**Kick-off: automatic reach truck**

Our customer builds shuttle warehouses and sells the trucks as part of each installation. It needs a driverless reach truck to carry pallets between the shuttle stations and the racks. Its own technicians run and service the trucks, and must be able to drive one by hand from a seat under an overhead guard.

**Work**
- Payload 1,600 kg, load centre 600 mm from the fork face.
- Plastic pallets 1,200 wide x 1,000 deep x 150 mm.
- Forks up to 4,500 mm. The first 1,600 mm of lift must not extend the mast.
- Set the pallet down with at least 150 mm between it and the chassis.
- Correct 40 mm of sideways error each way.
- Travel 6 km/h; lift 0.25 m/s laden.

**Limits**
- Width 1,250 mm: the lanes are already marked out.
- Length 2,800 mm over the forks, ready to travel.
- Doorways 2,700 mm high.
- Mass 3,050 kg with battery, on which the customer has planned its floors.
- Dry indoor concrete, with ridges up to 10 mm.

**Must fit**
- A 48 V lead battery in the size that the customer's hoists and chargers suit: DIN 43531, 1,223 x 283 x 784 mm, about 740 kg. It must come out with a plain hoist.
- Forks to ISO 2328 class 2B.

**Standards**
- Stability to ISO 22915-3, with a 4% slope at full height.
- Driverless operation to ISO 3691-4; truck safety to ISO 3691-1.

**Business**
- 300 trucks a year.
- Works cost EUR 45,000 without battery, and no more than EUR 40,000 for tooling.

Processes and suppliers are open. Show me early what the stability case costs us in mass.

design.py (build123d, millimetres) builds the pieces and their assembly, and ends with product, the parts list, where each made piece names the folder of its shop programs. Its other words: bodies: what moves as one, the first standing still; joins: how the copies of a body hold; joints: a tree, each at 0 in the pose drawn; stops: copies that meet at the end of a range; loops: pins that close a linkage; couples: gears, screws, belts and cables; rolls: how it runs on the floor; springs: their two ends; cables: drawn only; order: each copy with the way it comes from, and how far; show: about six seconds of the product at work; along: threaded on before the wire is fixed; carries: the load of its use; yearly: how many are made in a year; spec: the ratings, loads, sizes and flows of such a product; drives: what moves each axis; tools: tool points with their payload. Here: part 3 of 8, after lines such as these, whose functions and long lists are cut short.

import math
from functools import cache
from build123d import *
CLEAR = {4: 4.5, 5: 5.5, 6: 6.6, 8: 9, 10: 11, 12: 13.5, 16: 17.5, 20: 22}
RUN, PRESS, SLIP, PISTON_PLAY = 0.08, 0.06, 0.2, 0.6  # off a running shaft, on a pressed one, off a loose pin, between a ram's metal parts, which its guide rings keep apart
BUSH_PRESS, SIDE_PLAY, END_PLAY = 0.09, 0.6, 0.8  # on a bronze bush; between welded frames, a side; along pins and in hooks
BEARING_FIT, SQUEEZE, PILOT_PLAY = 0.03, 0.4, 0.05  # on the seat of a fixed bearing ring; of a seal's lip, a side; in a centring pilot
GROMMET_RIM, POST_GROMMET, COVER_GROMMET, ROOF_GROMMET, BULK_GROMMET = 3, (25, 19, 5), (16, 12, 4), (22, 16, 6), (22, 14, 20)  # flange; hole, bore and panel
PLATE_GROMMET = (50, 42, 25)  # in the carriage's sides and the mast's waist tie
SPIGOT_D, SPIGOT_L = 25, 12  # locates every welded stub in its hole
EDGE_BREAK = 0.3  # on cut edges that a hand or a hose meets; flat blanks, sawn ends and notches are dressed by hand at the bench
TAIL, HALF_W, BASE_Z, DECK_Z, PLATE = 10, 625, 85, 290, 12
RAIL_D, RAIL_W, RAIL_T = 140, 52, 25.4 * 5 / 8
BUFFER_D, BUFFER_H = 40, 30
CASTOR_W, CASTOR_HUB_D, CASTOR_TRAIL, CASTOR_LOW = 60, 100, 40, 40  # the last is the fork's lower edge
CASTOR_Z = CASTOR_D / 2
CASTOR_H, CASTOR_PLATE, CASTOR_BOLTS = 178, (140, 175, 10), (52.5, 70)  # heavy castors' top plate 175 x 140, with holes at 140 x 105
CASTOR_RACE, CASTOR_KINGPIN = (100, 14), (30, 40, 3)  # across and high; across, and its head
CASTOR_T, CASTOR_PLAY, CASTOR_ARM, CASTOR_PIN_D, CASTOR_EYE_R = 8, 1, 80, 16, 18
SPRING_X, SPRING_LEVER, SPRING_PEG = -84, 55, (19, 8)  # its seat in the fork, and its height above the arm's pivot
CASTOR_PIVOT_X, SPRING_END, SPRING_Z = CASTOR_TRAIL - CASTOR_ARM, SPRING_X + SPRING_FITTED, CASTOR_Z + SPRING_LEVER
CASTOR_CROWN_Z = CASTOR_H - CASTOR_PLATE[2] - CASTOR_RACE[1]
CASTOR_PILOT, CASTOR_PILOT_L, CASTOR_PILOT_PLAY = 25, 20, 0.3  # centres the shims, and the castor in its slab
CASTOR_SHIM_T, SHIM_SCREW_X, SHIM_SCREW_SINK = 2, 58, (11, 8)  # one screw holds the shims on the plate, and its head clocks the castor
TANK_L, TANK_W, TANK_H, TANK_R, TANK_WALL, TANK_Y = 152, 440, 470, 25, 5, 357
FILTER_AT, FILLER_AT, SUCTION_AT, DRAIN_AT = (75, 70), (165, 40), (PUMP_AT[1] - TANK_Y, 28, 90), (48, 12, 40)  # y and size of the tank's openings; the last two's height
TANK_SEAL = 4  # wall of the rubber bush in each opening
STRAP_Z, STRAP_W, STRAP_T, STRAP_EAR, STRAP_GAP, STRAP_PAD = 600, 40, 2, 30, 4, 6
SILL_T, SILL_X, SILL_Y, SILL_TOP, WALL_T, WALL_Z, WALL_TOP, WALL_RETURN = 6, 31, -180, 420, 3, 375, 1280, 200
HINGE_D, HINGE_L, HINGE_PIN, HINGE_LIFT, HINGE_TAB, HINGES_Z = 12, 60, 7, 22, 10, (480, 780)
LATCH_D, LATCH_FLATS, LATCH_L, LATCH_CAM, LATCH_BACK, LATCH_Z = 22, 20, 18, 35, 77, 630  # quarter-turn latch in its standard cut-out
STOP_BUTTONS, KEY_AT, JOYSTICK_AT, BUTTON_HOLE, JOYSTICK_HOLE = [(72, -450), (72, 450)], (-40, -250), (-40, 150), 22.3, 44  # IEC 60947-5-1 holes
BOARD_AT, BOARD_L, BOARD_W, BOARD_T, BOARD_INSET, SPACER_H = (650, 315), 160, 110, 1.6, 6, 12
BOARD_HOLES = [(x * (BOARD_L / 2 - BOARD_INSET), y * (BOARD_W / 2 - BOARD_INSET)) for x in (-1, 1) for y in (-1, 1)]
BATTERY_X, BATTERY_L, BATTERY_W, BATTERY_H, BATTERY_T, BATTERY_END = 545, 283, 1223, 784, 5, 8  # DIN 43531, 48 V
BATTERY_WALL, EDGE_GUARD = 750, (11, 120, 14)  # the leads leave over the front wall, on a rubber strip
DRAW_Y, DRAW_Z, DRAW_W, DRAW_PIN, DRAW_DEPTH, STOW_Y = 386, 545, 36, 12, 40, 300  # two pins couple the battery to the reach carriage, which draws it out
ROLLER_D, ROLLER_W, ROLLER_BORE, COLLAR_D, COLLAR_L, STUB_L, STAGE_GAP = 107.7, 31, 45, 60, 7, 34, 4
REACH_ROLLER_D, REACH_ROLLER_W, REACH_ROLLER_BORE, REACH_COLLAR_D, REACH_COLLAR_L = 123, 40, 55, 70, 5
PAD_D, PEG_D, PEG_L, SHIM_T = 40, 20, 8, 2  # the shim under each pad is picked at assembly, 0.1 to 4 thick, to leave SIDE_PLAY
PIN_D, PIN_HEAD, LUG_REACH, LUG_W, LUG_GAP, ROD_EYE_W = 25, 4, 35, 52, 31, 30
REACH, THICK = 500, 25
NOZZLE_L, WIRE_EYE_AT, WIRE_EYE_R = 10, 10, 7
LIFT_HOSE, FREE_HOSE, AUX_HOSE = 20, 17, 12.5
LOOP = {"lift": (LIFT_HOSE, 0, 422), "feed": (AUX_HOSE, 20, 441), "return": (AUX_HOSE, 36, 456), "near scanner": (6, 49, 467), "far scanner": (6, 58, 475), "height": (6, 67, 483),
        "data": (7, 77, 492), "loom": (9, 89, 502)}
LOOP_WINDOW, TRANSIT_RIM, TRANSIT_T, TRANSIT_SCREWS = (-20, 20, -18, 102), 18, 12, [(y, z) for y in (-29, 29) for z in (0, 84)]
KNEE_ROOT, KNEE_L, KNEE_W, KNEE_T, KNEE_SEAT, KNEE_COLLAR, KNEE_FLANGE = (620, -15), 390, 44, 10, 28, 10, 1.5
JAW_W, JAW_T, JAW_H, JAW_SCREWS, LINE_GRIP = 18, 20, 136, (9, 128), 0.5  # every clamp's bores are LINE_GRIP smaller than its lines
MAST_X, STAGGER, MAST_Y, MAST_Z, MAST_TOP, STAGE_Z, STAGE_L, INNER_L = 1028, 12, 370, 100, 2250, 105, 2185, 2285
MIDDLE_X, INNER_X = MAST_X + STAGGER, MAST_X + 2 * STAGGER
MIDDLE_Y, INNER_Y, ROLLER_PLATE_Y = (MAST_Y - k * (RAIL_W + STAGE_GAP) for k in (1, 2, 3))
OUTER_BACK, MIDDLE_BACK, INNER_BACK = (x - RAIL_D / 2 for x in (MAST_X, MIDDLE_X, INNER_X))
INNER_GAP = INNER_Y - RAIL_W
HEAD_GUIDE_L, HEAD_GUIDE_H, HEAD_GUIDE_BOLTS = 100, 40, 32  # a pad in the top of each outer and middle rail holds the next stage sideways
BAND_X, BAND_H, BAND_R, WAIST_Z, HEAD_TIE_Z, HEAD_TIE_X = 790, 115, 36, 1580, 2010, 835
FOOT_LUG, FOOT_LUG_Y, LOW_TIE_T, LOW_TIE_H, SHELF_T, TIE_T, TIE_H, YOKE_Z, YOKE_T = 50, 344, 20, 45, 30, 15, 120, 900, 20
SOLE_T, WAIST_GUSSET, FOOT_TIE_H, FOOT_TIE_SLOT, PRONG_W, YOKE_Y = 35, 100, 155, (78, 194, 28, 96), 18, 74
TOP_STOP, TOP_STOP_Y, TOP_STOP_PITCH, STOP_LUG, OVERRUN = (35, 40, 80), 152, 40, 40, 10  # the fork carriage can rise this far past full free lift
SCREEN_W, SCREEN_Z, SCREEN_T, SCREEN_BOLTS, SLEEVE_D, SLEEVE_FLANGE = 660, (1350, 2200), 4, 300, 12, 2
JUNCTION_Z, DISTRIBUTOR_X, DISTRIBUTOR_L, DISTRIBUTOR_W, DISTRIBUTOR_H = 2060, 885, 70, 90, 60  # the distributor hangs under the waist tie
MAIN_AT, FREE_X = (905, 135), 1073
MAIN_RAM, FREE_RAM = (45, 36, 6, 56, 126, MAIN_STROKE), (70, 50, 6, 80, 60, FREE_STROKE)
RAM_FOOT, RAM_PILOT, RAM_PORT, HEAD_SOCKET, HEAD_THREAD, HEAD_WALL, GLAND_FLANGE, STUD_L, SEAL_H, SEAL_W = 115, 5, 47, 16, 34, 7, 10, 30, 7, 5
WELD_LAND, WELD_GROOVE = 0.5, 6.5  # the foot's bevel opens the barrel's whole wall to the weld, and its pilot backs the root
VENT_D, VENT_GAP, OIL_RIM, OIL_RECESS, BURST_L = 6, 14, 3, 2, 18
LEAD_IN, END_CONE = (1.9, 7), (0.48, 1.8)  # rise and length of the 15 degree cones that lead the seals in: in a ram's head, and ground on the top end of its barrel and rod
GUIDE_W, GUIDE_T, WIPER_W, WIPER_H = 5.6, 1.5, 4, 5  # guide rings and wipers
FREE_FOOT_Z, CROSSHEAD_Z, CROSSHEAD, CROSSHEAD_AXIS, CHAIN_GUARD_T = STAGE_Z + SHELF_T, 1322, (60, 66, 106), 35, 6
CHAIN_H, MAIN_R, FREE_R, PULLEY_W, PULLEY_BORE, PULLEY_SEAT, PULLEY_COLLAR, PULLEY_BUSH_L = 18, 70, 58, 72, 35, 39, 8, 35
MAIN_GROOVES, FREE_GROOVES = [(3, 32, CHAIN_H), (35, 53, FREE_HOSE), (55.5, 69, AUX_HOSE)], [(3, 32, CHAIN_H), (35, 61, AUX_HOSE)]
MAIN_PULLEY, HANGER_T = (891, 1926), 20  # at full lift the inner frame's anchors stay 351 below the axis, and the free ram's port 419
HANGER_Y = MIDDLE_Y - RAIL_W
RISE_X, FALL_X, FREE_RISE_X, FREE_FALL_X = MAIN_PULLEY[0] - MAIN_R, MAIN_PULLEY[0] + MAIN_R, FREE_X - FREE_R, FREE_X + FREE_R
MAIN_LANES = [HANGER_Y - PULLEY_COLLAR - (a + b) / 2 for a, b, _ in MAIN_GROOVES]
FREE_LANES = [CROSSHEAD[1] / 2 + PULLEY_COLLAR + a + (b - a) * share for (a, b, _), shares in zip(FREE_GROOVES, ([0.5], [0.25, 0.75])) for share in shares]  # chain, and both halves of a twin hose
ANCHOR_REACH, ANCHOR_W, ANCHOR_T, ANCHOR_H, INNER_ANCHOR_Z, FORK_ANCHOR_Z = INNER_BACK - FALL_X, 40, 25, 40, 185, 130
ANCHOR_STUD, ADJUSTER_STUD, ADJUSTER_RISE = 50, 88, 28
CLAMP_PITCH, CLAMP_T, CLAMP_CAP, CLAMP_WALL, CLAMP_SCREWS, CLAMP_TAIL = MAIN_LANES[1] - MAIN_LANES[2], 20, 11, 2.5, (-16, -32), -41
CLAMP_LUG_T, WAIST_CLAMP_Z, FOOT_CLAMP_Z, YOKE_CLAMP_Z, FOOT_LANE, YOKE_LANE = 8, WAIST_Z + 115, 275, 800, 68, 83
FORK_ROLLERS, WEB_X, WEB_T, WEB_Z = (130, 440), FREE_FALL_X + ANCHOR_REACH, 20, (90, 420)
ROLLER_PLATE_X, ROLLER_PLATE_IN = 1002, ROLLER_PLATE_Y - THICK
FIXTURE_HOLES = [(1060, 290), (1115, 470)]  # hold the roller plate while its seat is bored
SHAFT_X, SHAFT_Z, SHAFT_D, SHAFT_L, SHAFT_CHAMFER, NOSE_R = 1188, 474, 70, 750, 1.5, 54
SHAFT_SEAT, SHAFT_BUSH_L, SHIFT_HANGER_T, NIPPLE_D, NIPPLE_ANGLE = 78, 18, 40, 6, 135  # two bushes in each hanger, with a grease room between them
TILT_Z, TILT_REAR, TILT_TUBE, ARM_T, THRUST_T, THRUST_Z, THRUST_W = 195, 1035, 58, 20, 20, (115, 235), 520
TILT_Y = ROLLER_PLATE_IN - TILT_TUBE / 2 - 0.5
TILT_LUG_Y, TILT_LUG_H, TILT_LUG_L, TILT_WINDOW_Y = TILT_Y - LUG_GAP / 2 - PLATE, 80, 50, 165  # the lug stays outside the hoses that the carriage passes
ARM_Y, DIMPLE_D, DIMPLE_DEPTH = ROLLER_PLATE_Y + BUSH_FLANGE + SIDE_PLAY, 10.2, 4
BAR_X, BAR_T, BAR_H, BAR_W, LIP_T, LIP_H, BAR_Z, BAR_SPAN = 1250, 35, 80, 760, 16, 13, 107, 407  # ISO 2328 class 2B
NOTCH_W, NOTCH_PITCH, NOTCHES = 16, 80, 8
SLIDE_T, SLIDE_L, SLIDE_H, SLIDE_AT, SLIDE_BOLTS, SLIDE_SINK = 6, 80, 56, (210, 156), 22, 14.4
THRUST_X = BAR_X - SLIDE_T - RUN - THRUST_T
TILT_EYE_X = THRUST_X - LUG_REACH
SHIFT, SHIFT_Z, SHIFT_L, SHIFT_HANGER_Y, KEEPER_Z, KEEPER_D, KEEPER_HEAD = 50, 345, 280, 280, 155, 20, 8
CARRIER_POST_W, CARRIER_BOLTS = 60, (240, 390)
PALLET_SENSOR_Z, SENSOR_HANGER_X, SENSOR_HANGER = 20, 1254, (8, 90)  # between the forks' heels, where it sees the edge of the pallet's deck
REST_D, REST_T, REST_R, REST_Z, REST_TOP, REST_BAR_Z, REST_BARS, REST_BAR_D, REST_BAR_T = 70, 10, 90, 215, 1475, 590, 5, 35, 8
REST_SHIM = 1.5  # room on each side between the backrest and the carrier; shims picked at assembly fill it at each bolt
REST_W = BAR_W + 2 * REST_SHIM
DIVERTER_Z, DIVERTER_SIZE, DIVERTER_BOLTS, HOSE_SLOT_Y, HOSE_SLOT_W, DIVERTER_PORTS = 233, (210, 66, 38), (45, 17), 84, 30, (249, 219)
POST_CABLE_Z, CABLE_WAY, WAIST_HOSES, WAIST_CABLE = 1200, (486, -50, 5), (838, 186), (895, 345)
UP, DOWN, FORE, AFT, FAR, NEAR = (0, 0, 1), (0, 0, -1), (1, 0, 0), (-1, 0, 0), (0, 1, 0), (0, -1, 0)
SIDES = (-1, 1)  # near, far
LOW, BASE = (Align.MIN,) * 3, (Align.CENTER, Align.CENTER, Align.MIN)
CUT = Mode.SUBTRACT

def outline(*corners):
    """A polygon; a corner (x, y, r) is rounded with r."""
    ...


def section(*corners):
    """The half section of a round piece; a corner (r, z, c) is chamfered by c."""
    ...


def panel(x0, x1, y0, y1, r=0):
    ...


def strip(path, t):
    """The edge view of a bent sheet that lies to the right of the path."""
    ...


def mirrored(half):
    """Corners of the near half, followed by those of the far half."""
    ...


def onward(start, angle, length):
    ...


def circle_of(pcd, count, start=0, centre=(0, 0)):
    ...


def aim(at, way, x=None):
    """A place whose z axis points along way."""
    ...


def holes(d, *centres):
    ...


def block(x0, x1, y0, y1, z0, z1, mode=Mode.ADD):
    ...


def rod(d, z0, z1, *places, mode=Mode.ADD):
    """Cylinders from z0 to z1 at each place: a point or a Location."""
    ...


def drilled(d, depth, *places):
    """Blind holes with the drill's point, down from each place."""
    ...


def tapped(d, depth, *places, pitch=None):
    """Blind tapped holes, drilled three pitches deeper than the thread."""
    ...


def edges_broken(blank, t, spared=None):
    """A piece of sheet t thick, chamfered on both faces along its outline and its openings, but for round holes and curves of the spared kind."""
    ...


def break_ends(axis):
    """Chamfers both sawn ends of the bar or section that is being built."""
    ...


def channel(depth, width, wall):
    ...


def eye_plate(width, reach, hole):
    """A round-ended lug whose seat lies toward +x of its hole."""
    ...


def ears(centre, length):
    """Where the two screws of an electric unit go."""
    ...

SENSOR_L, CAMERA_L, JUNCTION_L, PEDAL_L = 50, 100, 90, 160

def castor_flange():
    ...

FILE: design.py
def waist_tie_blank():
    arm, front, slot = MAST_Y - RAIL_W, MIDDLE_BACK - LOW_TIE_T - 4, FALL_X - 31
    with BuildPart() as tie:
        with BuildSketch():
            add(outline(*mirrored([(BAND_X, -MAST_Y, 40), (OUTER_BACK, -MAST_Y), (OUTER_BACK, -arm), (slot, -arm, 12), (slot, -180, 12), (front, -180, 3)])))
            holes(MAIN_RAM[0] + 2 * MAIN_RAM[2] + 1, *[(MAIN_AT[0], s * MAIN_AT[1]) for s in SIDES])
            holes(CLEAR[16], *[(RISE_X, s * MAIN_LANES[0]) for s in SIDES])
            holes(PLATE_GROMMET[0], *[(WAIST_HOSES[0], s * WAIST_HOSES[1]) for s in SIDES])
            with Locations(WAIST_CABLE):
                SlotOverall(46, 26, mode=CUT)
        extrude(amount=THICK)
        tapped(5, 9, *[aim((*p, 0), DOWN) for p in ears((DISTRIBUTOR_X, 0), DISTRIBUTOR_L)])
        tapped(8, 16, *[aim((BAND_X, s * SCREEN_BOLTS, THICK / 2), AFT) for s in SIDES])
    return tie.part


@cache
def make_waist_tie():
    """Joins the outer rails around the rams, steadies their barrels and anchors the main chains."""
    return edges_broken(waist_tie_blank(), THICK)


@cache
def make_waist_gusset():
    with BuildPart() as gusset:
        extrude(outline((0, 0), (-WAIST_GUSSET, 0), (-WAIST_GUSSET, -PLATE), (-PLATE, -WAIST_GUSSET), (0, -WAIST_GUSSET)), PLATE)
    return gusset.part


SCREEN_SCREWS = [(s * SCREEN_BOLTS, z) for s in SIDES for z in (WAIST_Z + THICK / 2, SCREEN_Z[1] - 25)]


def top_band_blank():
    with BuildPart() as band:
        extrude(strip(mirrored([(MAST_X + RAIL_D / 2, -MAST_Y - PLATE), (BAND_X, -MAST_Y - PLATE, BAND_R)]), PLATE), BAND_H)
        rod(8, -PLATE, 0, *[aim((BAND_X, y, z - MAST_TOP + BAND_H), AFT) for y, z in SCREEN_SCREWS[1::2]], mode=CUT)
        rod(CLEAR[10], 0, PLATE, *[aim((MAST_X + k * HEAD_GUIDE_BOLTS, s * MAST_Y, BAND_H - HEAD_GUIDE_H / 2), (0, s, 0)) for s in SIDES for k in SIDES], mode=CUT)
    return band.part


@cache
def make_top_band():
    return edges_broken(top_band_blank(), PLATE)


@cache
def make_mast_screen():
    with BuildPart() as screen:
        with BuildSketch():
            add(panel(-SCREEN_W / 2, SCREEN_W / 2, *SCREEN_Z, 20))
            holes(SLEEVE_D + 2, *SCREEN_SCREWS)
        extrude(amount=SCREEN_T)
    return screen.part


@cache
def make_middle_foot_tie():
    with BuildPart() as tie:
        Box(LOW_TIE_T, 2 * MIDDLE_Y - 10, LOW_TIE_H, align=BASE)
    return tie.part


def head_tie_blank():
    notch = FALL_X - 28
    with BuildPart() as tie:
        with BuildSketch():
            add(outline(*mirrored([(HEAD_TIE_X, -MIDDLE_Y + 2, 30), (MIDDLE_BACK, -MIDDLE_Y + 2), (MIDDLE_BACK, -HANGER_Y), (notch, -HANGER_Y, 10), (notch, -211, 10), (MIDDLE_BACK, -211, 10)])))
            holes(CLEAR[20], *[(MAIN_AT[0], s * MAIN_AT[1]) for s in SIDES])
        extrude(amount=THICK)
    return tie.part


@cache
def make_head_tie():
    """The main rams push on it, and it keeps the chains on their pulleys; the notches let the inner frame's anchors by when the mast is nested."""
    return edges_broken(head_tie_blank(), THICK)


def pulley_hanger_blank():
    rise, reach = HEAD_TIE_Z - MAIN_PULLEY[1], MIDDLE_BACK - MAIN_PULLEY[0]
    with BuildPart() as hanger:
        with BuildSketch():
            add(outline((-45, rise), (-45, -45, 35), (reach, -70), (reach, rise)))
            holes(SPIGOT_D, (0, 0))
        extrude(amount=HANGER_T)
    return hanger.part


@cache
def make_pulley_hanger():
    return edges_broken(pulley_hanger_blank(), HANGER_T)


PULLEY_CLIP = PULLEY_COLLAR + PULLEY_W + 0.3


@cache
def make_pulley_stub():
    """With a groove for a DIN 471 ring 35 x 1.5."""
    spigot, r, groove = (SPIGOT_D - SLIP) / 2, (PULLEY_BORE - RUN) / 2, 33 / 2
    with BuildPart() as stub:
        revolve(section((0, -SPIGOT_L), (spigot, -SPIGOT_L, 1), (spigot, 0), (25, 0), (25, PULLEY_COLLAR), (r, PULLEY_COLLAR), (r, PULLEY_CLIP), (groove, PULLEY_CLIP),
                        (groove, PULLEY_CLIP + 1.6), (r, PULLEY_CLIP + 1.6), (r, PULLEY_CLIP + 5, 1), (0, PULLEY_CLIP + 5)), Axis.Z)
    return stub.part


def pulley(pitch_r, grooves):
    rim = pitch_r + CHAIN_H / 2
    corners = [p for a, b, depth in grooves for p in ((rim, a), (pitch_r - depth / 2, a), (pitch_r - depth / 2, b), (rim, b))]
    with BuildPart() as wheel:
        revolve(section((PULLEY_SEAT / 2, 0, 0.8), (rim, 0, 0.5), *corners, (rim, PULLEY_W, 0.5), (PULLEY_SEAT / 2, PULLEY_W, 0.8)), Axis.Z)
    return wheel.part


def rims_broken(blank):
    """No square edge meets a hose as it runs into its groove."""
    with BuildPart() as wheel:
        add(blank)
        rims = wheel.edges().filter_by(GeomType.CIRCLE).group_by(SortBy.RADIUS)[-1]
        chamfer(rims.sort_by(Axis.Z)[1:-1], EDGE_BREAK)
    return wheel.part


@cache
def make_chain_pulley():
    return rims_broken(pulley(MAIN_R, MAIN_GROOVES))


@cache
def make_free_pulley():
    return rims_broken(pulley(FREE_R, FREE_GROOVES))


@cache
def make_anchor_lug():
    with BuildPart() as lug:
        extrude(eye_plate(ANCHOR_W, ANCHOR_REACH, CLEAR[16]), ANCHOR_T)
    return lug.part


def clamp_half(outer_d, low, high):
    """One half of a twin clamp: the lines run along z, the first at x = 0, and the halves meet at y = ANCHOR_REACH."""
    with BuildSketch() as half:
        add(panel(CLAMP_TAIL, CLAMP_PITCH + outer_d / 2 + CLAMP_WALL, low, high))
        for d, x in ((AUX_HOSE, 0), (outer_d, CLAMP_PITCH)):
            holes(d - LINE_GRIP, (x, ANCHOR_REACH))
    return half.sketch


CLAMP_HEADS = [aim((x, ANCHOR_REACH + CLAMP_CAP, 0), FAR) for x in CLAMP_SCREWS]


def clamp_base(outer_d):
    with BuildPart() as base:
        extrude(clamp_half(outer_d, 0, ANCHOR_REACH), CLAMP_T / 2, both=True)
        rod(CLEAR[6], -ANCHOR_REACH - CLAMP_CAP, 0, *CLAMP_HEADS, mode=CUT)
    return base.part


def clamp_cap(outer_d):
    with BuildPart() as cap:
        extrude(clamp_half(outer_d, ANCHOR_REACH, ANCHOR_REACH + CLAMP_CAP), CLAMP_T / 2, both=True)
        with Locations(*CLAMP_HEADS):
            CounterSinkHole(CLEAR[6] / 2, SLIDE_SINK / 2, counter_sink_angle=90)
    return cap.part


@cache
def make_clamp_base():
    return clamp_base(AUX_HOSE)


@cache
def make_clamp_cap():
    return clamp_cap(AUX_HOSE)


@cache
def make_wide_clamp_base():
    return clamp_base(FREE_HOSE)


@cache
def make_wide_clamp_cap():
    return clamp_cap(FREE_HOSE)


@cache
def make_clamp_lug():
    """Stands on the waist tie; its top holds a clamp."""
    with BuildPart() as lug:
        block(CLAMP_TAIL, CLAMP_PITCH + CLAMP_CAP, -CLAMP_LUG_T / 2, CLAMP_LUG_T / 2, WAIST_Z + THICK - WAIST_CLAMP_Z, CLAMP_T / 2)
        rod(6, -CLAMP_LUG_T, CLAMP_LUG_T, *[aim((x, 0, 0), FAR) for x in CLAMP_SCREWS], mode=CUT)
    return lug.part


def ram_shelf_blank():
    edge, prong, web = RAIL_D / 2, RAIL_D / 2 - RAIL_T - 1, INNER_Y - RAIL_T - 1
    with BuildPart() as shelf:
        with BuildSketch():
            add(outline(*mirrored([(-edge, -INNER_GAP), (-prong, -INNER_GAP), (-prong, -web), (PRONG_W - prong, -web), (PRONG_W - prong, -INNER_GAP + 4, 15),
                                   (prong - PRONG_W, -INNER_GAP + 4, 15), (prong - PRONG_W, -web), (prong, -web), (prong, -INNER_GAP), (edge, -INNER_GAP)])))
            holes(CLEAR[12], (FREE_X - INNER_X, 0))
        extrude(amount=SHELF_T)
    return shelf.part


@cache
def make_ram_shelf():
    """Its prongs go into the rails and are welded to flanges and webs; the carriage's lowest rollers dip between them."""
    return edges_broken(ram_shelf_blank(), SHELF_T)


def inner_foot_tie_blank():
    y0, y1, z0, z1 = FOOT_TIE_SLOT
    with BuildPart() as tie:
        with BuildSketch():
            add(panel(-INNER_GAP, INNER_GAP, 0, FOOT_TIE_H))
            with Locations(*[(s * (y0 + y1) / 2, (z0 + z1) / 2) for s in SIDES]):
                RectangleRounded(y1 - y0, z1 - z0, 12, mode=CUT)
            holes(6, *[(s * y, FOOT_CLAMP_Z - FREE_FOOT_Z) for s in SIDES for x in CLAMP_SCREWS for y in (MAIN_LANES[2] + x, FOOT_LANE - x)])
        extrude(amount=TIE_T)
    return tie.part


@cache
def make_inner_foot_tie():
    """Stands on the shelf's rear edge and makes a deep angle of it; the hoses pass free through its slots, between a clamp on each of its faces."""
    return edges_broken(inner_foot_tie_blank(), TIE_T)


TOP_STOP_SCREWS = [TOP_STOP[2] / 2 + s * TOP_STOP_PITCH / 2 for s in SIDES]


@cache
def make_top_tie():
    with BuildPart() as tie:
        Box(TIE_T, 2 * INNER_GAP, TIE_H, align=(Align.MIN, Align.CENTER, Align.MIN))
        rod(CLEAR[12], -TIE_T, 0, *[aim((0, s * TOP_STOP_Y, z), AFT) for s in SIDES for z in TOP_STOP_SCREWS], mode=CUT)
    return tie.part


@cache
def make_top_stop():
    """Screwed on once the fork carriage is in. If the forks land and the chains go slack, the carriage's lugs meet it with the rollers still in the rails (ISO 3691-1)."""
    with BuildPart() as stop:
        Box(*TOP_STOP, align=(Align.MIN, Align.CENTER, Align.MIN))
        rod(12, -TOP_STOP[0], 0, *[aim((0, 0, z), AFT) for z in TOP_STOP_SCREWS], mode=CUT)
    return stop.part


@cache
def make_stop_lug():
    with BuildPart() as lug:
        Box(STOP_LUG, STOP_LUG, STOP_LUG, align=BASE)
    return lug.part


@cache
def make_inner_tie():
    with BuildPart() as tie:
        Box(TIE_T, 2 * INNER_GAP, TIE_H, align=(Align.MIN, Align.CENTER, Align.MAX))
        rod(6, 0, TIE_T, *[aim((0, s * (YOKE_LANE + x), YOKE_CLAMP_Z - YOKE_Z), FORE) for s in SIDES for x in CLAMP_SCREWS], mode=CUT)
    return tie.part


def ram_yoke_blank():
    barrel = FREE_RAM[0] + 2 * FREE_RAM[2]
    with BuildPart() as yoke:
        with BuildSketch():
            add(outline(*mirrored([(INNER_BACK - FREE_X, -YOKE_Y), (-30, -YOKE_Y, 10), (0, -40)])))
            Circle(barrel / 2 + 12)
            holes(barrel + 1, (0, 0))
            holes(CLEAR[16], *[(-FREE_R, s * FREE_LANES[0]) for s in SIDES])
        extrude(amount=YOKE_T)
    return yoke.part


@cache
def make_ram_yoke():
    """Steadies the free-lift barrel and anchors its chains."""
    return edges_broken(ram_yoke_blank(), YOKE_T)


@cache
def make_crosshead():
    with BuildPart() as head:
        Box(*CROSSHEAD, align=BASE)
        rod(CLEAR[20], 0, CROSSHEAD[2], mode=CUT)
        drilled(SPIGOT_D, SPIGOT_L + 1, *[aim((0, s * CROSSHEAD[1] / 2, CROSSHEAD_AXIS), (0, s, 0)) for s in SIDES])
    return head.part


def chain_guard_blank():
    half = CROSSHEAD[1] / 2 + PULLEY_COLLAR + PULLEY_W
    with BuildPart() as guard:
        with BuildSketch():
            RectangleRounded(CROSSHEAD[0], 2 * half, 8)
            holes(CLEAR[20], (0, 0))
        extrude(amount=CHAIN_GUARD_T)
    return guard.part


@cache
def make_chain_guard():
    """Lies close over both free-lift pulleys, so that a slack chain or hose stays in its groove."""
    return edges_broken(chain_guard_blank(), CHAIN_GUARD_T)


# ---- Lift rams: single-acting, fed through the foot and vented above the piston, which stops on the foot's rim and on the gland.
# The controller knows the forks' height, and slows each ram to a creep before its ends.
def ram_top(ram):
    """Height of the gland's underside above that of the foot."""
    return RAM_FOOT + RAM_PILOT + ram[4] + ram[5]


def ram_foot(bore, _, wall, *rest):
    """The seam is as thick as the barrel: at the relief's pressure, with the piston on the gland, it carries 54 MPa."""
    r, pilot, top = bore / 2 + wall, (bore - SLIP) / 2, RAM_FOOT + RAM_PILOT
    with BuildPart() as foot:
        revolve(section((0, 0), (r, 0, 1), (r, RAM_FOOT - WELD_GROOVE), (bore / 2 + WELD_LAND, RAM_FOOT), (pilot, RAM_FOOT), (pilot, top, 1), (pilot - OIL_RIM, top),
                        (pilot - OIL_RIM, top - OIL_RECESS), (0, top - OIL_RECESS)), Axis.Z)
        tapped(12, 24, aim((0, 0, 0), DOWN))
        drilled(12.5, top - RAM_PORT + 2, Pos(0, 0, top))
        drilled(16.5, r - 2, aim((r, 0, RAM_PORT), FORE))
        rod(18, -16, 0, aim((r, 0, RAM_PORT), FORE), mode=CUT)  # M18 x 1.5 for a DIN 3852 taper stud, which seals in the thread
    return foot.part


def ram_vent(thread):
    """In the head's thread relief, where no seal touches."""
    return aim((thread / 2 + HEAD_WALL, 0, LEAD_IN[1] - VENT_GAP + 1.5 + VENT_D / 2), FORE)


def ram_barrel(ram):
    r, length = ram[0] / 2, ram_top(ram) - VENT_GAP - RAM_FOOT
    with BuildPart() as barrel:
        revolve(section((r, 0), (r + ram[2], 0), (r + ram[2], length), (r + END_CONE[0], length), (r, length - END_CONE[1])), Axis.Z)
    return barrel.part


def ram_head(bore, _, wall, thread, *rest):
    """Its shoulder sits on the barrel's end, and the cone above it leads the piston's seal into the bore."""
    socket, r, low, throat, mouth = bore / 2 + wall + SLIP / 2, thread / 2 + HEAD_WALL, -VENT_GAP - HEAD_SOCKET, bore / 2 + SLIP, LEAD_IN[1] - VENT_GAP
    with BuildPart() as head:
        revolve(section((socket, low, 0.5), (r, low, 0.5), (r, HEAD_THREAD, 0.5), (thread / 2, HEAD_THREAD), (thread / 2, 4), (socket, 4),
                        (socket, mouth + 1), (thread / 2 - 1.3, mouth + 1), (thread / 2 - 1.3, mouth), (throat + LEAD_IN[0], mouth), (throat, -VENT_GAP), (socket, -VENT_GAP)), Axis.Z)
        rod(VENT_D, -HEAD_WALL - 1, 0, ram_vent(thread), mode=CUT)
    return head.part


GLAND_SEAL_Z, GLAND_GUIDE_Z, PISTON_SEAL_Z, GLAND_TOP = 18, 6, 16, HEAD_THREAD + GLAND_FLANGE


def piston_guides(length):
    """One ring runs in the oil under the seal, the other as high as it stays in the barrel."""
    return [5, length - VENT_GAP - 12]


def groove(r, floor, z, width):
    return [(r, z), (floor, z), (floor, z + width), (r, z + width)]


def ram_gland(_, rod_d, wall, thread, *rest):
    r, nose, flange = rod_d / 2, thread / 2, thread / 2 + HEAD_WALL
    bore = r + PISTON_PLAY / 2
    inside = [*groove(bore, r + GUIDE_T, GLAND_GUIDE_Z, GUIDE_W + 0.2), *groove(bore, r + SEAL_W, GLAND_SEAL_Z, SEAL_H + 1), (bore, GLAND_TOP - WIPER_H), (r + WIPER_W, GLAND_TOP - WIPER_H), (r + WIPER_W, GLAND_TOP, 0.5)]
    with BuildPart() as gland:
        revolve(section((bore, 0, 1), (nose, 0, 1), (nose, HEAD_THREAD - 4), (nose - 1.5, HEAD_THREAD - 4), (nose - 1.5, HEAD_THREAD), (flange, HEAD_THREAD), (flange, GLAND_TOP, 1), *reversed(inside)), Axis.Z)
        drilled(5.5, 5, *[Pos(0, s * (flange - 7), GLAND_TOP) for s in SIDES])  # for a pin spanner
    return gland.part


def ram_piston(bore, rod_d, wall, thread, length, stroke):
    r, stud = (bore - PISTON_PLAY) / 2, 10
    lower, upper = (groove(r, bore / 2 - GUIDE_T, z, GUIDE_W + 0.2) for z in piston_guides(length))
    with BuildPart() as piston:
        revolve(section((0, 0), (r, 0, 1), *lower, *groove(r, bore / 2 - SEAL_W, PISTON_SEAL_Z, SEAL_H + 1), *upper, (r, length, 1),
                        (stud - 2, length), (stud - 2, length + 5), (stud, length + 5), (stud, length + STUD_L, 1.5), (0, length + STUD_L)), Axis.Z)
    return piston.part


def ram_rod(ram, length):
    """The gland goes on over a fitting cone that is screwed into the top thread."""
    with BuildPart() as bar:
        revolve(section((0, 0), (ram[1] / 2, 0), (ram[1] / 2, length - END_CONE[1]), (ram[1] / 2 - END_CONE[0], length), (0, length)), Axis.Z)
        tapped(20, STUD_L + 6, aim((0, 0, 0), DOWN), Pos(0, 0, length))
    return bar.part


MAIN_ROD_Z, FREE_ROD_Z = MAST_Z + RAM_FOOT + RAM_PILOT + MAIN_RAM[4], FREE_FOOT_Z + RAM_FOOT + RAM_PILOT + FREE_RAM[4]


@cache
def make_main_foot():
    return ram_foot(*MAIN_RAM)


@cache
def make_main_barrel():
    return ram_barrel(MAIN_RAM)


@cache
def make_main_head():
    return ram_head(*MAIN_RAM)


@cache
def make_main_gland():
    return ram_gland(*MAIN_RAM)


@cache
def make_main_piston():
    return ram_piston(*MAIN_RAM)


@cache
def make_main_rod():
    return ram_rod(MAIN_RAM, HEAD_TIE_Z - MAIN_ROD_Z)


@cache
def make_free_foot():
    return ram_foot(*FREE_RAM)


@cache
def make_free_barrel():
    return ram_barrel(FREE_RAM)


@cache
def make_free_head():
    return ram_head(*FREE_RAM)


@cache
def make_free_gland():
    return ram_gland(*FREE_RAM)


@cache
def make_free_piston():
    return ram_piston(*FREE_RAM)


@cache
def make_free_rod():
    return ram_rod(FREE_RAM, CROSSHEAD_Z - FREE_ROD_Z)


# ======== Fork carriage, tilt frame and carrier
def roller_plate_blank():
    front, top = WEB_X + WEB_T, SHAFT_Z + NOSE_R
    with BuildPart() as plate:
        with BuildSketch():
            add(outline((ROLLER_PLATE_X, WEB_Z[0], 15), (front, WEB_Z[0]), (front, WEB_Z[1] - 20, 10), (SHAFT_X, SHAFT_Z - NOSE_R), (SHAFT_X, top), (ROLLER_PLATE_X, top - 20, 25)))
            with Locations((SHAFT_X, SHAFT_Z)):
                Circle(NOSE_R)
            holes(SHAFT_SEAT, (SHAFT_X, SHAFT_Z))
            holes(50, (TILT_EYE_X - 4, TILT_Z))  # clears the tilt rod's pin
            holes(CLEAR[6], *FIXTURE_HOLES)
            holes(SPIGOT_D, *[(INNER_X, z) for z in FORK_ROLLERS], (TILT_REAR, TILT_Z))
        extrude(amount=THICK)
    return plate.part


@cache
def make_roller_plate():
    return edges_broken(roller_plate_blank(), THICK)


def carriage_web_blank():
    with BuildPart() as web:
        with BuildSketch():
            add(panel(-ROLLER_PLATE_IN, ROLLER_PLATE_IN, *WEB_Z))
            with Locations(*[(s * TILT_WINDOW_Y, TILT_Z + 12) for s in SIDES]):  # the tilt cylinders pass here
                RectangleRounded(100, 110, 8, mode=CUT)
            with Locations(*[(s * HOSE_SLOT_Y, sum(DIVERTER_PORTS) / 2) for s in SIDES]):  # the hoses' elbows and the loom's plug
                SlotCenterToCenter(DIVERTER_PORTS[0] - DIVERTER_PORTS[1], HOSE_SLOT_W, rotation=90, mode=CUT)
            holes(26, (0, KEEPER_Z))  # for the keeper's screw and its key
            holes(8, *[(s * DIVERTER_BOLTS[0], DIVERTER_Z + DIVERTER_BOLTS[1]) for s in SIDES])
        extrude(amount=WEB_T)
    return web.part


@cache
def make_carriage_web():
    return edges_broken(carriage_web_blank(), WEB_T)


@cache
def make_tilt_lug():
    """A length of channel that bridges the tilt cylinder's rear eye; both its flanges are welded to the roller plate."""
    with BuildPart() as lug:
        with BuildSketch(Plane.XY.offset(-LUG_W / 2)):
            add(channel(TILT_LUG_H, ROLLER_PLATE_IN - TILT_LUG_Y, PLATE))
        extrude(amount=TILT_LUG_L)
        break_ends(Axis.Z)
        rod(PIN_D, 0, PLATE, aim((0, 0, 0), FAR), mode=CUT)
    return lug.part


@cache
def make_tilt_spacer():
    with BuildPart() as spacer:
        add(ring(PIN_D + SLIP, 36, ROLLER_PLATE_IN - TILT_Y - LUG_GAP / 2))
    return spacer.part


@cache
def make_tilt_shaft():
    with BuildPart() as shaft:
        Cylinder((SHAFT_D - RUN) / 2, SHAFT_L)
        chamfer(shaft.edges().filter_by(GeomType.CIRCLE), SHAFT_CHAMFER)
        drilled(DIMPLE_D, DIMPLE_DEPTH, *[aim((0, -SHAFT_D / 2, s * (ARM_Y + ARM_T / 2)), NEAR) for s in SIDES])  # the set screws stand in these
        tapped(6, 12, Pos(0, 0, SHAFT_L / 2))  # for the eye of the height encoder's wire
    return shaft.part


def tilt_arm_blank():
    low, high, face = THRUST_Z[0] - SHAFT_Z, THRUST_Z[1] - SHAFT_Z, THRUST_X - SHAFT_X
    with BuildPart() as arm:
        with BuildSketch():
            Circle(NOSE_R)
            add(outline((-NOSE_R, 0), (-30, high), (-3, low, 10), (face, low), (face, high), (NOSE_R, high), (NOSE_R, 0)))
            holes(SHAFT_D, (0, 0))
        extrude(amount=ARM_T)
        rod(10, -NOSE_R, 0, aim((0, NOSE_R, ARM_T / 2), FAR), mode=CUT)
    return arm.part


@cache
def make_tilt_arm():
    return edges_broken(tilt_arm_blank(), ARM_T)


SLIDE_SCREWS = [(s * SLIDE_AT[0] + k * SLIDE_BOLTS, SLIDE_AT[1]) for s in SIDES for k in SIDES]


def thrust_bar_blank():
    with BuildPart() as bar:
        with BuildSketch():
            add(panel(-THRUST_W / 2, THRUST_W / 2, *THRUST_Z, 8))
            with Locations((0, KEEPER_Z)):  # longer than the sideshift, which ends in its cylinder
                SlotCenterToCenter(2 * SHIFT + 6, KEEPER_D + 2, mode=CUT)
            holes(6, *SLIDE_SCREWS)
        extrude(amount=THRUST_T)
    return bar.part


@cache
def make_thrust_bar():
    return edges_broken(thrust_bar_blank(), THRUST_T)


@cache
def make_slide_pad():
    with BuildPart() as pad:
        extrude(panel(-SLIDE_L / 2, SLIDE_L / 2, -SLIDE_H / 2, SLIDE_H / 2, 5), SLIDE_T)
        with Locations(*[(s * SLIDE_BOLTS, 0, SLIDE_T) for s in SIDES]):
            CounterSinkHole(CLEAR[6] / 2, SLIDE_SINK / 2, counter_sink_angle=90)
    return pad.part


KEEPER_L = BAR_X - THRUST_X + END_PLAY


@cache
def make_keeper():
    """Keeps the carrier from swinging off its pads when the forks are set down."""
    with BuildPart() as keeper:
        revolve(section((CLEAR[12] / 2, 0), (KEEPER_D / 2, 0, 0.5), (KEEPER_D / 2, KEEPER_L), (20, KEEPER_L), (20, KEEPER_L + KEEPER_HEAD, 1), (CLEAR[12] / 2, KEEPER_L + KEEPER_HEAD)), Axis.Z)
    return keeper.part


def carrier_bar():
    """Along x, with its lip on top at the front (-y)."""
    block(-BAR_W / 2, BAR_W / 2, -BAR_T, 0, 0, BAR_H)
    block(-BAR_W / 2, BAR_W / 2, LIP_T - BAR_T, 0, BAR_H - LIP_H, BAR_H, CUT)
    break_ends(Axis.X)

NOTCH_PLACES = [(k - (NOTCHES - 1) / 2) * NOTCH_PITCH for k in range(NOTCHES)]


@cache
def make_upper_bar():
    with BuildPart() as bar:
        carrier_bar()
        with Locations(*[(x, 0, BAR_H - LIP_H) for x in NOTCH_PLACES]):  # for the forks' latches
            Box(NOTCH_W, 2 * BAR_T, LIP_H, align=BASE, mode=CUT)
    return bar.part


@cache
def make_lower_bar():
    """Its back is left bare and greased where the pads slide."""
    with BuildPart() as bar:
        carrier_bar()
        tapped(12, 20, aim((0, 0, BAR_Z + BAR_H - KEEPER_Z), FAR))
        tapped(5, 9, *[aim((x, y, 0), DOWN) for x, y in ears((0, -BAR_T / 2), CAMERA_L)])
    return bar.part


@cache
def make_sensor_hanger():
    thick, width = SENSOR_HANGER
    with BuildPart() as hanger:
        block(0, thick, -width / 2, width / 2, 0, BAR_Z + LIP_H)
        rod(5, 0, thick, *[aim((0, *p), FORE) for p in ears((0, PALLET_SENSOR_Z), SENSOR_L)], mode=CUT)
    return hanger.part


@cache
def make_carrier_post():
    with BuildPart() as post:
        Box(BAR_T, CARRIER_POST_W, BAR_SPAN - 2 * BAR_H, align=BASE)
        tapped(12, 24, *[aim((0, -CARRIER_POST_W / 2, z - BAR_Z - BAR_H), NEAR) for z in CARRIER_BOLTS])
    return post.part


@cache
def make_shift_post():
    with BuildPart() as post:
        Box(BAR_T, CARRIER_POST_W, BAR_SPAN - 2 * BAR_H, align=BASE)
    return post.part


NIPPLE = aim((*onward((0, 0), NIPPLE_ANGLE, NOSE_R), SHIFT_HANGER_T / 2), (*onward((0, 0), NIPPLE_ANGLE, 1), 0), UP)


def shaft_hanger_blank():
    reach = BAR_X - SHAFT_X
    with BuildPart() as hanger:
        with BuildSketch():
            Circle(NOSE_R)
            add(outline((0, NOSE_R), (0, -NOSE_R), (reach - 20, -NOSE_R), (reach, -BAR_H / 2), (reach, BAR_H / 2 - LIP_H - 2), (reach - 30, NOSE_R)))
            holes(SHAFT_SEAT, (0, 0))
        extrude(amount=SHIFT_HANGER_T)
        rod(NIPPLE_D, -NOSE_R, 0, NIPPLE, mode=CUT)
    return hanger.part


@cache
def make_shaft_hanger():
    return edges_broken(shaft_hanger_blank(), SHIFT_HANGER_T)


def backrest_frame_blank():
    half, height = REST_W / 2 + REST_T, REST_TOP - REST_Z
    with BuildPart() as frame:
        with BuildSketch(Plane.YZ):
            add(strip([(-half, 0), (-half, height, REST_R), (half, height, REST_R), (half, 0)], REST_T))
        extrude(amount=REST_D)
        with BuildSketch(Plane.XZ):  # slimmer above the carrier
            add(outline((0, REST_BAR_Z - REST_Z - 50), (REST_D - REST_BAR_D - 5, REST_BAR_Z - REST_Z), (REST_D - REST_BAR_D - 5, height), (0, height)))
        extrude(amount=half, both=True, mode=CUT)
        rod(CLEAR[12], -half, half, *[aim((BAR_T / 2, 0, z - REST_Z), FAR) for z in CARRIER_BOLTS], mode=CUT)
    return frame.part


@cache
def make_backrest_frame():
    return edges_broken(backrest_frame_blank(), REST_T)


@cache
def make_backrest_rail():
    with BuildPart() as bar:
        Box(REST_BAR_D, REST_W, REST_T, align=BASE)
    return bar.part


@cache
def make_backrest_bar():
    with BuildPart() as bar:
        Box(REST_BAR_D, REST_BAR_T, REST_TOP - REST_BAR_Z - 2 * REST_T, align=BASE)
    return bar.part


@cache
def make_valve_board():
    with BuildPart() as board:
        with BuildSketch():
            RectangleRounded(BOARD_L, BOARD_W, 3)
            holes(4.3, *BOARD_HOLES)
        extrude(amount=BOARD_T)
    return board.part


# ======== Standard parts
SOCKET_HEAD = {4: (7, 3), 5: (8.5, 4), 6: (10, 5), 8: (13, 6), 10: (16, 8), 12: (18, 10), 20: (30, 17)}  # head, key
BUTTON_HEAD = {5: (9.5, 2.75, 3), 6: (10.5, 3.3, 4), 8: (14, 4.4, 5)}  # head, height, key
HEXAGON_HEAD = {12: (18, 7.5), 16: (24, 10), 20: (30, 12.5)}  # across flats, height
SCREWS = {
    "Stabiliser screw": ("ISO4762", 12, 35), "Shim screw": ("ISO4762", 6, 20), "Hub cap screw": ("ISO7380", 6, 12), "Slew screw": ("ISO4762", 8, 35), "Gearbox screw": ("ISO4762", 8, 65),
    "Traction motor screw": ("ISO4762", 12, 35), "Brake screw": ("ISO4762", 8, 80), "Wheel bolt": ("ISO4017", 16, 30), "Steering motor screw": ("ISO4762", 8, 25),
    "Pump motor screw": ("ISO4762", 8, 25), "Pump screw": ("ISO4762", 10, 25), "Strap screw": ("ISO4762", 8, 16), "Valve screw": ("ISO4762", 8, 100),
    "Inverter screw": ("ISO4762", 8, 25), "Leg stop screw": ("ISO4762", 10, 40), "Battery stop screw": ("ISO4762", 10, 35), "Block screw": ("ISO4762", 12, 140),
    "Cap screw": ("ISO4762", 12, 75), "Mast foot bolt": ("ISO4017", 20, 55), "Ram foot bolt": ("ISO4017", 12, 50), "Ram head bolt": ("ISO4017", 20, 55),
    "Crosshead bolt": ("ISO4017", 20, 140), "Top stop screw": ("ISO4762", 12, 40), "Screen screw": ("ISO7380", 8, 20), "Backrest bolt": ("ISO4017", 12, 30), "Keeper screw": ("ISO4762", 12, 50),
    "Pad screw": ("ISO10642", 6, 16), "Shaft set screw": ("ISO4026", 10, 20), "Diverter screw": ("ISO4762", 8, 50), "Wall screw": ("ISO7380", 6, 10),
    "Cover front screw": ("ISO7380", 6, 10), "Cover top screw": ("ISO7380", 8, 16), "Seat screw": ("ISO4762", 8, 16), "Floor screw": ("ISO7380", 6, 16),
    "Tail scanner screw": ("ISO7380", 6, 12), "Side scanner screw": ("ISO4762", 6, 70), "Lid screw": ("ISO7380", 5, 12), "Module screw": ("ISO4762", 5, 10),
    "Roof screw": ("ISO4762", 5, 10), "Sensor screw": ("ISO4762", 5, 12), "Pedal screw": ("ISO4762", 5, 10), "Pod screw": ("ISO4762", 5, 16),
    "Stand screw": ("ISO7380", 5, 10), "Terminal screw": ("ISO4762", 4, 12), "Transit screw": ("ISO4762", 5, 20), "Board screw": ("ISO4762", 4, 6),
    "Outer guide screw": ("ISO4762", 10, 45), "Middle guide screw": ("ISO4762", 10, 35), "Clamp screw": ("ISO10642", 6, 40), "Jaw screw": ("ISO4762", 5, 45),
    "Encoder screw": ("ISO4762", 5, 12), "Tip screw": ("ISO4762", 4, 25)}
SUNK = (SLIDE_SINK - 2.24 * 6) / 2  # how far a countersunk M6 head lies below the face


def hexagon(across, z0, z1, mode=Mode.ADD):
    extrude(Plane.XY.offset(z0) * outline(*circle_of(across / math.cos(math.pi / 6), 6)), z1 - z0, dir=UP, mode=mode)


@cache
def make_screw(standard, d, length):
    with BuildPart() as part:
        revolve(section((0, -length), (d / 2, -length, 0.6), (d / 2, 0), (0, 0)), Axis.Z)
        if standard == "ISO4762":
            head, key = SOCKET_HEAD[d]
            revolve(section((0, 0), (head / 2, 0), (head / 2, d, d / 10), (0, d)), Axis.Z)
            hexagon(key, d / 2, d, CUT)
        elif standard == "ISO7380":
            head, height, key = BUTTON_HEAD[d]
            revolve(section((0, 0), (head / 2, 0), (head / 2, 0.15 * height), (0.38 * head, 0.68 * height), (0.22 * head, height), (0, height)), Axis.Z)
            hexagon(key, 0.4 * height, height, CUT)
        elif standard == "ISO4017":
            hexagon(HEXAGON_HEAD[d][0], 0, HEXAGON_HEAD[d][1])
        else:
            if standard == "ISO10642":
                revolve(section((0, -0.62 * d), (d / 2, -0.62 * d), (1.12 * d, 0), (0, 0)), Axis.Z)
            hexagon(d // 2 + (standard == "ISO10642"), -0.4 * d, 0, CUT)
    return part.part


def screw(name):
    return make_screw(*SCREWS[name])


def nut(d, across, height):
    with BuildPart() as part:
        hexagon(across, 0, height)
        rod(d, 0, height, mode=CUT)
    return part.part


def ring(bore, outside, height, edge=0.5):
    with BuildPart() as part:
        revolve(section((bore / 2, 0, edge), (outside / 2, 0, edge), (outside / 2, height, edge), (bore / 2, height, edge)), Axis.Z)
    return part.part


def circlip(groove, width, thick):
    with BuildPart() as clip:
        with BuildSketch():
            with Locations((-width / 5, 0)):
                Circle(groove / 2 + 0.75 * width)
            with Locations(*circle_of(groove + width + 1, 1, 14), *circle_of(groove + width + 1, 1, -14)):
                Circle(0.75 * width)
            holes(groove, (0, 0))
            add(panel(0, groove, -0.8, 0.8), mode=CUT)
            holes(2, *circle_of(groove + width + 2, 1, 14), *circle_of(groove + width + 2, 1, -14))
        extrude(amount=thick)
    return clip.part


def u_cup(bore):
    """Its lips open toward +z, and stand out into what they seal on."""
    r, w, h = bore / 2, SEAL_W, SEAL_H
    with BuildPart() as seal:
        revolve(section((r + 0.2, 0), (r + w - 0.2, 0), (r + w + SQUEEZE, 0.8 * h), (r + 0.85 * w, h), (r + 0.7 * w, h), (r + w / 2, h / 2), (r + 0.3 * w, h), (r + 0.15 * w, h),
                        (r - SQUEEZE, 0.8 * h)), Axis.Z)
    return seal.part


def grommet(hole, bore, panel_t):
    """The panel lies under z = 0; the tapered lip snaps through it."""
    r, rim, low, lip = hole / 2, hole / 2 + GROMMET_RIM, -panel_t - GROMMET_RIM, (hole - bore) / 6
    with BuildPart() as part:
        revolve(section((bore / 2, low, 0.5), (r - 0.5, low), (r + lip, -panel_t - 1), (r + lip, -panel_t), (r, -panel_t), (r, 0), (rim, 0), (rim, GROMMET_RIM, 1), (bore / 2, GROMMET_RIM, 0.5)), Axis.Z)
    return part.part


def tank_bush(d):
    return grommet(d + 2 * TANK_SEAL, d - 3 * SQUEEZE, TANK_WALL)


@cache
def make_post_grommet():
    return grommet(*POST_GROMMET)


@cache
def make_cover_grommet():
    return grommet(*COVER_GROMMET)


@cache
def make_roof_grommet():
    return grommet(*ROOF_GROMMET)


@cache
def make_bulkhead_grommet():
    return grommet(*BULK_GROMMET)


@cache
def make_plate_grommet():
    return grommet(*PLATE_GROMMET)


@cache
def make_filter_bush():
    return tank_bush(FILTER_AT[1])


@cache
def make_filler_bush():
    return tank_bush(FILLER_AT[1])


@cache
def make_suction_bush():
    return tank_bush(SUCTION_AT[1])


@cache
def make_drain_bush():
    return tank_bush(DRAIN_AT[1])


@cache
def make_screen_sleeve():
    """Takes the screw's force, and leaves the screen free to grow."""
    with BuildPart() as sleeve:
        revolve(section((4.2, -SCREEN_T), (SLEEVE_D / 2, -SCREEN_T, 0.3), (SLEEVE_D / 2, 0), (SLEEVE_D, 0), (SLEEVE_D, SLEEVE_FLANGE, 0.5), (4.2, SLEEVE_FLANGE)), Axis.Z)
    return sleeve.part


@cache
def make_joystick_nut():
    return nut(JOYSTICK_HOLE - 2, 55, 8)


@cache
def make_anchor_nut():
    with BuildPart() as part:
        add(nut(16, 24, 14.8))
        revolve(section((8, 14.8), (11.3, 14.8), (11.3, 19.6, 1.7), (8, 19.6)), Axis.Z)  # nylon insert
    return part.part


@cache
def make_jam_nut():
    return nut(16, 24, 8)


@cache
def make_breather():
    with BuildPart() as plug:
        hexagon(10, 0, 6)
        rod(VENT_D, -5.5, 0)
        rod(3, -5.5, 6, mode=CUT)
    return plug.part


@cache
def make_strap_pad():
    with BuildPart() as pad:
        Box(STRAP_PAD, TANK_W - 4 * TANK_R, STRAP_W, align=(Align.MIN, Align.CENTER, Align.CENTER))
    return pad.part


@cache
def make_line_transit():
    """A split frame over a window, with a rubber insert that grips each line."""
    y0, y1, z0, z1 = LOOP_WINDOW
    with BuildPart() as frame:
        with BuildSketch():
            add(panel(y0 - TRANSIT_RIM, y1 + TRANSIT_RIM, z0 - 6, z1 + 6, 6))
            holes(CLEAR[5], *TRANSIT_SCREWS)
            for d, z, _ in LOOP.values():
                holes(d, (0, z))
        extrude(amount=TRANSIT_T)
    return frame.part


@cache
def make_knee_bush():
    with BuildPart() as part:
        revolve(section((PIN_D / 2, -KNEE_FLANGE, 0.5), (17.5, -KNEE_FLANGE), (17.5, 0), ((KNEE_SEAT + PRESS) / 2, 0), ((KNEE_SEAT + PRESS) / 2, KNEE_T, 0.6), (PIN_D / 2, KNEE_T)), Axis.Z)
    return part.part


@cache
def make_hinge_pin():
    r, pin_r = HINGE_D / 2, HINGE_PIN / 2
    with BuildPart() as half:
        revolve(Plane.XZ * outline((0, -HINGE_L / 2), (r, -HINGE_L / 2, 4), (r, 0), (pin_r, 0), (pin_r, HINGE_LIFT, 1), (0, HINGE_LIFT)), Axis.Z)
    return half.part


@cache
def make_hinge_sleeve():
    r, bore = HINGE_D / 2, (HINGE_PIN + SLIP) / 2
    with BuildPart() as half:
        revolve(Plane.XZ * outline((bore, 0), (r, 0), (r, HINGE_L / 2, 4), (0, HINGE_L / 2), (0, HINGE_LIFT + 1), (bore, HINGE_LIFT + 1)), Axis.Z)
    return half.part


@cache
def make_latch_housing():
    with BuildPart() as housing:
        rod(LATCH_D, -LATCH_L, 0)
        Box(2 * LATCH_D, LATCH_FLATS, 2 * LATCH_L, mode=Mode.INTERSECT)
        revolve(section((0, 0), (14, 0), (14, 4, 1.5), (0, 4)), Axis.Z)
        rod(14 + RUN, -LATCH_L, 4, mode=CUT)
    return housing.part


@cache
def make_latch_cam():
    """An 8 square key turns it; its cranked tongue lies behind the rear wall."""
    root, tip = -LATCH_L - SLIP, -WALL_T - RUN
    with BuildPart() as cam:
        with BuildSketch(Plane.XZ):
            add(strip([(-9, root), (18, root), (21, tip), (LATCH_CAM, tip)], 3))
        extrude(amount=9, both=True)
        rod(14, root, -4)
        block(-4, 4, -4, 4, -4, 3)
    return cam.part


@cache
def make_hatch_screw():
    with BuildPart() as part:
        revolve(section((0, -10), (2.5, -10, 0.5), (2.5, 0), (5, 0), (5, 7.5), (10, 7.5, 0.5), (10, 11.5, 0.5), (0, 11.5)), Axis.Z)
    return part.part


@cache
def make_wire_eye():
    with BuildPart() as eye:
        rod(6, -10, 0)
        rod(12, 0, 4)
        across_it = aim((0, 0, WIRE_EYE_AT), FAR)
        rod(2 * WIRE_EYE_R, -1.5, 1.5, across_it)
        rod(WIRE_EYE_R, -1.5, 1.5, across_it, mode=CUT)
    return eye.part


@cache
def make_panel_nut():
    return nut(22, 28, 6)


@cache
def make_pin_circlip():
    return circlip(23.9, 4.4, 1.2)


@cache
def make_pulley_circlip():
    return circlip(33, 5.6, 1.5)


@cache
def make_pulley_bush():
    return ring(PULLEY_BORE, PULLEY_SEAT + PRESS, PULLEY_BUSH_L)


@cache
def make_pad_shim():
    return ring(PEG_D + 0.1, 28, SHIM_T, 0.1)


@cache
def make_backrest_shim():
    return ring(13, 19, REST_SHIM, 0.1)


def roller(bore, d, width):
    r, inner, outer = d / 2, bore / 2 + 7.5, d / 2 - 12
    with BuildPart() as part:
        revolve(section((bore / 2, 0, 1), (inner, 0), (inner, 1.5), (outer, 1.5), (outer, 0.5), (r, 0.5, 1.5), (r, width, 1.5), (outer, width), (outer, width - 1.5), (inner, width - 1.5),
                        (inner, width), (bore / 2, width, 1)), Axis.Z)
    return part.part


@cache
def make_mast_roller():
    return roller(ROLLER_BORE, ROLLER_D, ROLLER_W)


@cache
def make_reach_roller():
    return roller(REACH_ROLLER_BORE, REACH_ROLLER_D, REACH_ROLLER_W)


@cache
def make_main_rod_seal():
    return u_cup(MAIN_RAM[1])


@cache
def make_free_rod_seal():
    return u_cup(FREE_RAM[1])


@cache
def make_main_piston_seal():
    return u_cup(MAIN_RAM[0] - 2 * SEAL_W)


@cache
def make_free_piston_seal():
    return u_cup(FREE_RAM[0] - 2 * SEAL_W)


def guide_ring(bore, outside):
    """Slit, so that it springs into its groove."""
    with BuildPart() as band:
        with BuildSketch():
            Circle(outside / 2)
            holes(bore, (0, 0))
            add(panel(0, outside, -1, 1), mode=CUT)
        extrude(amount=GUIDE_W)
    return band.part


@cache
def make_main_piston_guide():
    return guide_ring(MAIN_RAM[0] - 2 * GUIDE_T, MAIN_RAM[0] - RUN)


@cache
def make_free_piston_guide():
    return guide_ring(FREE_RAM[0] - 2 * GUIDE_T, FREE_RAM[0] - RUN)


@cache
def make_main_rod_guide():
    return guide_ring(MAIN_RAM[1] + RUN, MAIN_RAM[1] + 2 * GUIDE_T)


@cache
def make_free_rod_guide():
    return guide_ring(FREE_RAM[1] + RUN, FREE_RAM[1] + 2 * GUIDE_T)


def wiper(rod_d):
    """Its case is pressed into the gland; its lip stands out above it."""
    r, case = rod_d / 2, rod_d / 2 + WIPER_W + SQUEEZE / 2
    with BuildPart() as part:
        revolve(section((r + 1, 0), (case, 0, 0.5), (case, WIPER_H), (r + 2, WIPER_H), (r + 0.6, WIPER_H + 2), (r - SQUEEZE, WIPER_H + 2), (r + 1, WIPER_H / 2)), Axis.Z)
    return part.part


@cache
def make_main_wiper():
    return wiper(MAIN_RAM[1])


@cache
def make_free_wiper():
    return wiper(FREE_RAM[1])


@cache
def make_burst_valve():
    with BuildPart() as valve:
        hexagon(24, 0, 9)
        rod(18, -12, BURST_L)
        rod(11, -12, BURST_L, mode=CUT)
    return valve.part


@cache
def make_grease_nipple():
    with BuildPart() as nipple:
        hexagon(7, 0, 3)
        revolve(section((0, -5.5), (NIPPLE_D / 2, -5.5, 0.5), (NIPPLE_D / 2, 3), (2.2, 5), (3.25, 8), (2, 10), (0, 10)), Axis.Z)
    return nipple.part


@cache
def make_draw_pin():
    with BuildPart() as part:
        revolve(section((0, 2 - DRAW_DEPTH), (DRAW_PIN / 2, 2 - DRAW_DEPTH, 2), (DRAW_PIN / 2, 0), (11, 0), (11, 4), (6, 8), (6, 20), (12, 26), (12, 34, 3), (0, 34)), Axis.Z)
    return part.part


@cache
def make_edge_guard():
    width, length, height = EDGE_GUARD
    with BuildPart() as guard:
        with BuildSketch(Plane.XZ):
            add(outline((-width / 2, 4 - height), (width / 2, 4 - height), (width / 2, 4, 4), (-width / 2, 4, 4)))
            add(panel(SQUEEZE - BATTERY_T / 2, BATTERY_T / 2 - SQUEEZE, -height, 0), mode=CUT)
        extrude(amount=length / 2, both=True)
    return guard.part


def chain_end(stud):
    with BuildPart() as anchor:
        rod(16, -stud, 0)
        block(-10, 10, -14, 14, 0, ANCHOR_H)
        for y, width in ((-8.3, 3.4), (0, 6.8), (8.3, 3.4)):  # for the chain's four outer plates
            block(-10, 10, y - width / 2, y + width / 2, 18, ANCHOR_H, CUT)
        rod(8, -14, 14, aim((0, 0, ANCHOR_H - 10), FAR))
    return anchor.part


@cache
def make_chain_anchor():
    return chain_end(ANCHOR_STUD)


@cache
def make_chain_adjuster():
    return chain_end(ADJUSTER_STUD)


@cache
def make_rubber_buffer():
    with BuildPart() as buffer:
        rod(BUFFER_D, 0, BUFFER_H)
        rod(8, -18, 0)
        rod(8, BUFFER_H - 14, BUFFER_H, mode=CUT)
    return buffer.part


@cache
def make_board_spacer():
    with BuildPart() as spacer:
        hexagon(7, 0, SPACER_H)
        rod(4, -6, 0)
        rod(4, SPACER_H - 8, SPACER_H, mode=CUT)
    return spacer.part


# ---- Stabiliser castor; the balls of its swivel and its wheel are left out
CASTOR_AXLE, CASTOR_PIVOT = (aim((x, 0, CASTOR_Z), FAR) for x in (CASTOR_TRAIL, CASTOR_PIVOT_X))
SPRING_AXIS = aim((SPRING_X, 0, SPRING_Z), FORE)
CASTOR_ARM_Y = CASTOR_W / 2 + CASTOR_PLAY
CASTOR_LEG_Y = CASTOR_ARM_Y + CASTOR_T + CASTOR_PLAY


def both_sides(y, thick):
    """The sketch planes of two plates whose inner faces lie y from the middle."""
    return Plane.XZ.offset(y), Plane.XZ.offset(-y - thick)


@cache
def make_castor_plate():
    pin, head, head_h = CASTOR_KINGPIN
    under, neck = CASTOR_H - CASTOR_PLATE[2], CASTOR_CROWN_Z - CASTOR_T - RUN
    pilot, top = (CASTOR_PILOT - CASTOR_PILOT_PLAY) / 2, CASTOR_H + CASTOR_PILOT_L
    with BuildPart() as plate:
        extrude(Plane.XY.offset(under) * castor_flange(), CASTOR_PLATE[2])
        revolve(section((0, CASTOR_H), (pilot, CASTOR_H), (pilot, top, 2), (0, top)), Axis.Z)
        rod(6, under, CASTOR_H, (SHIM_SCREW_X, 0), mode=CUT)
        rod(CASTOR_RACE[0], CASTOR_CROWN_Z, under)
        rod(pin - RUN, neck, CASTOR_CROWN_Z)
        rod(head, neck - head_h, neck)
    return plate.part
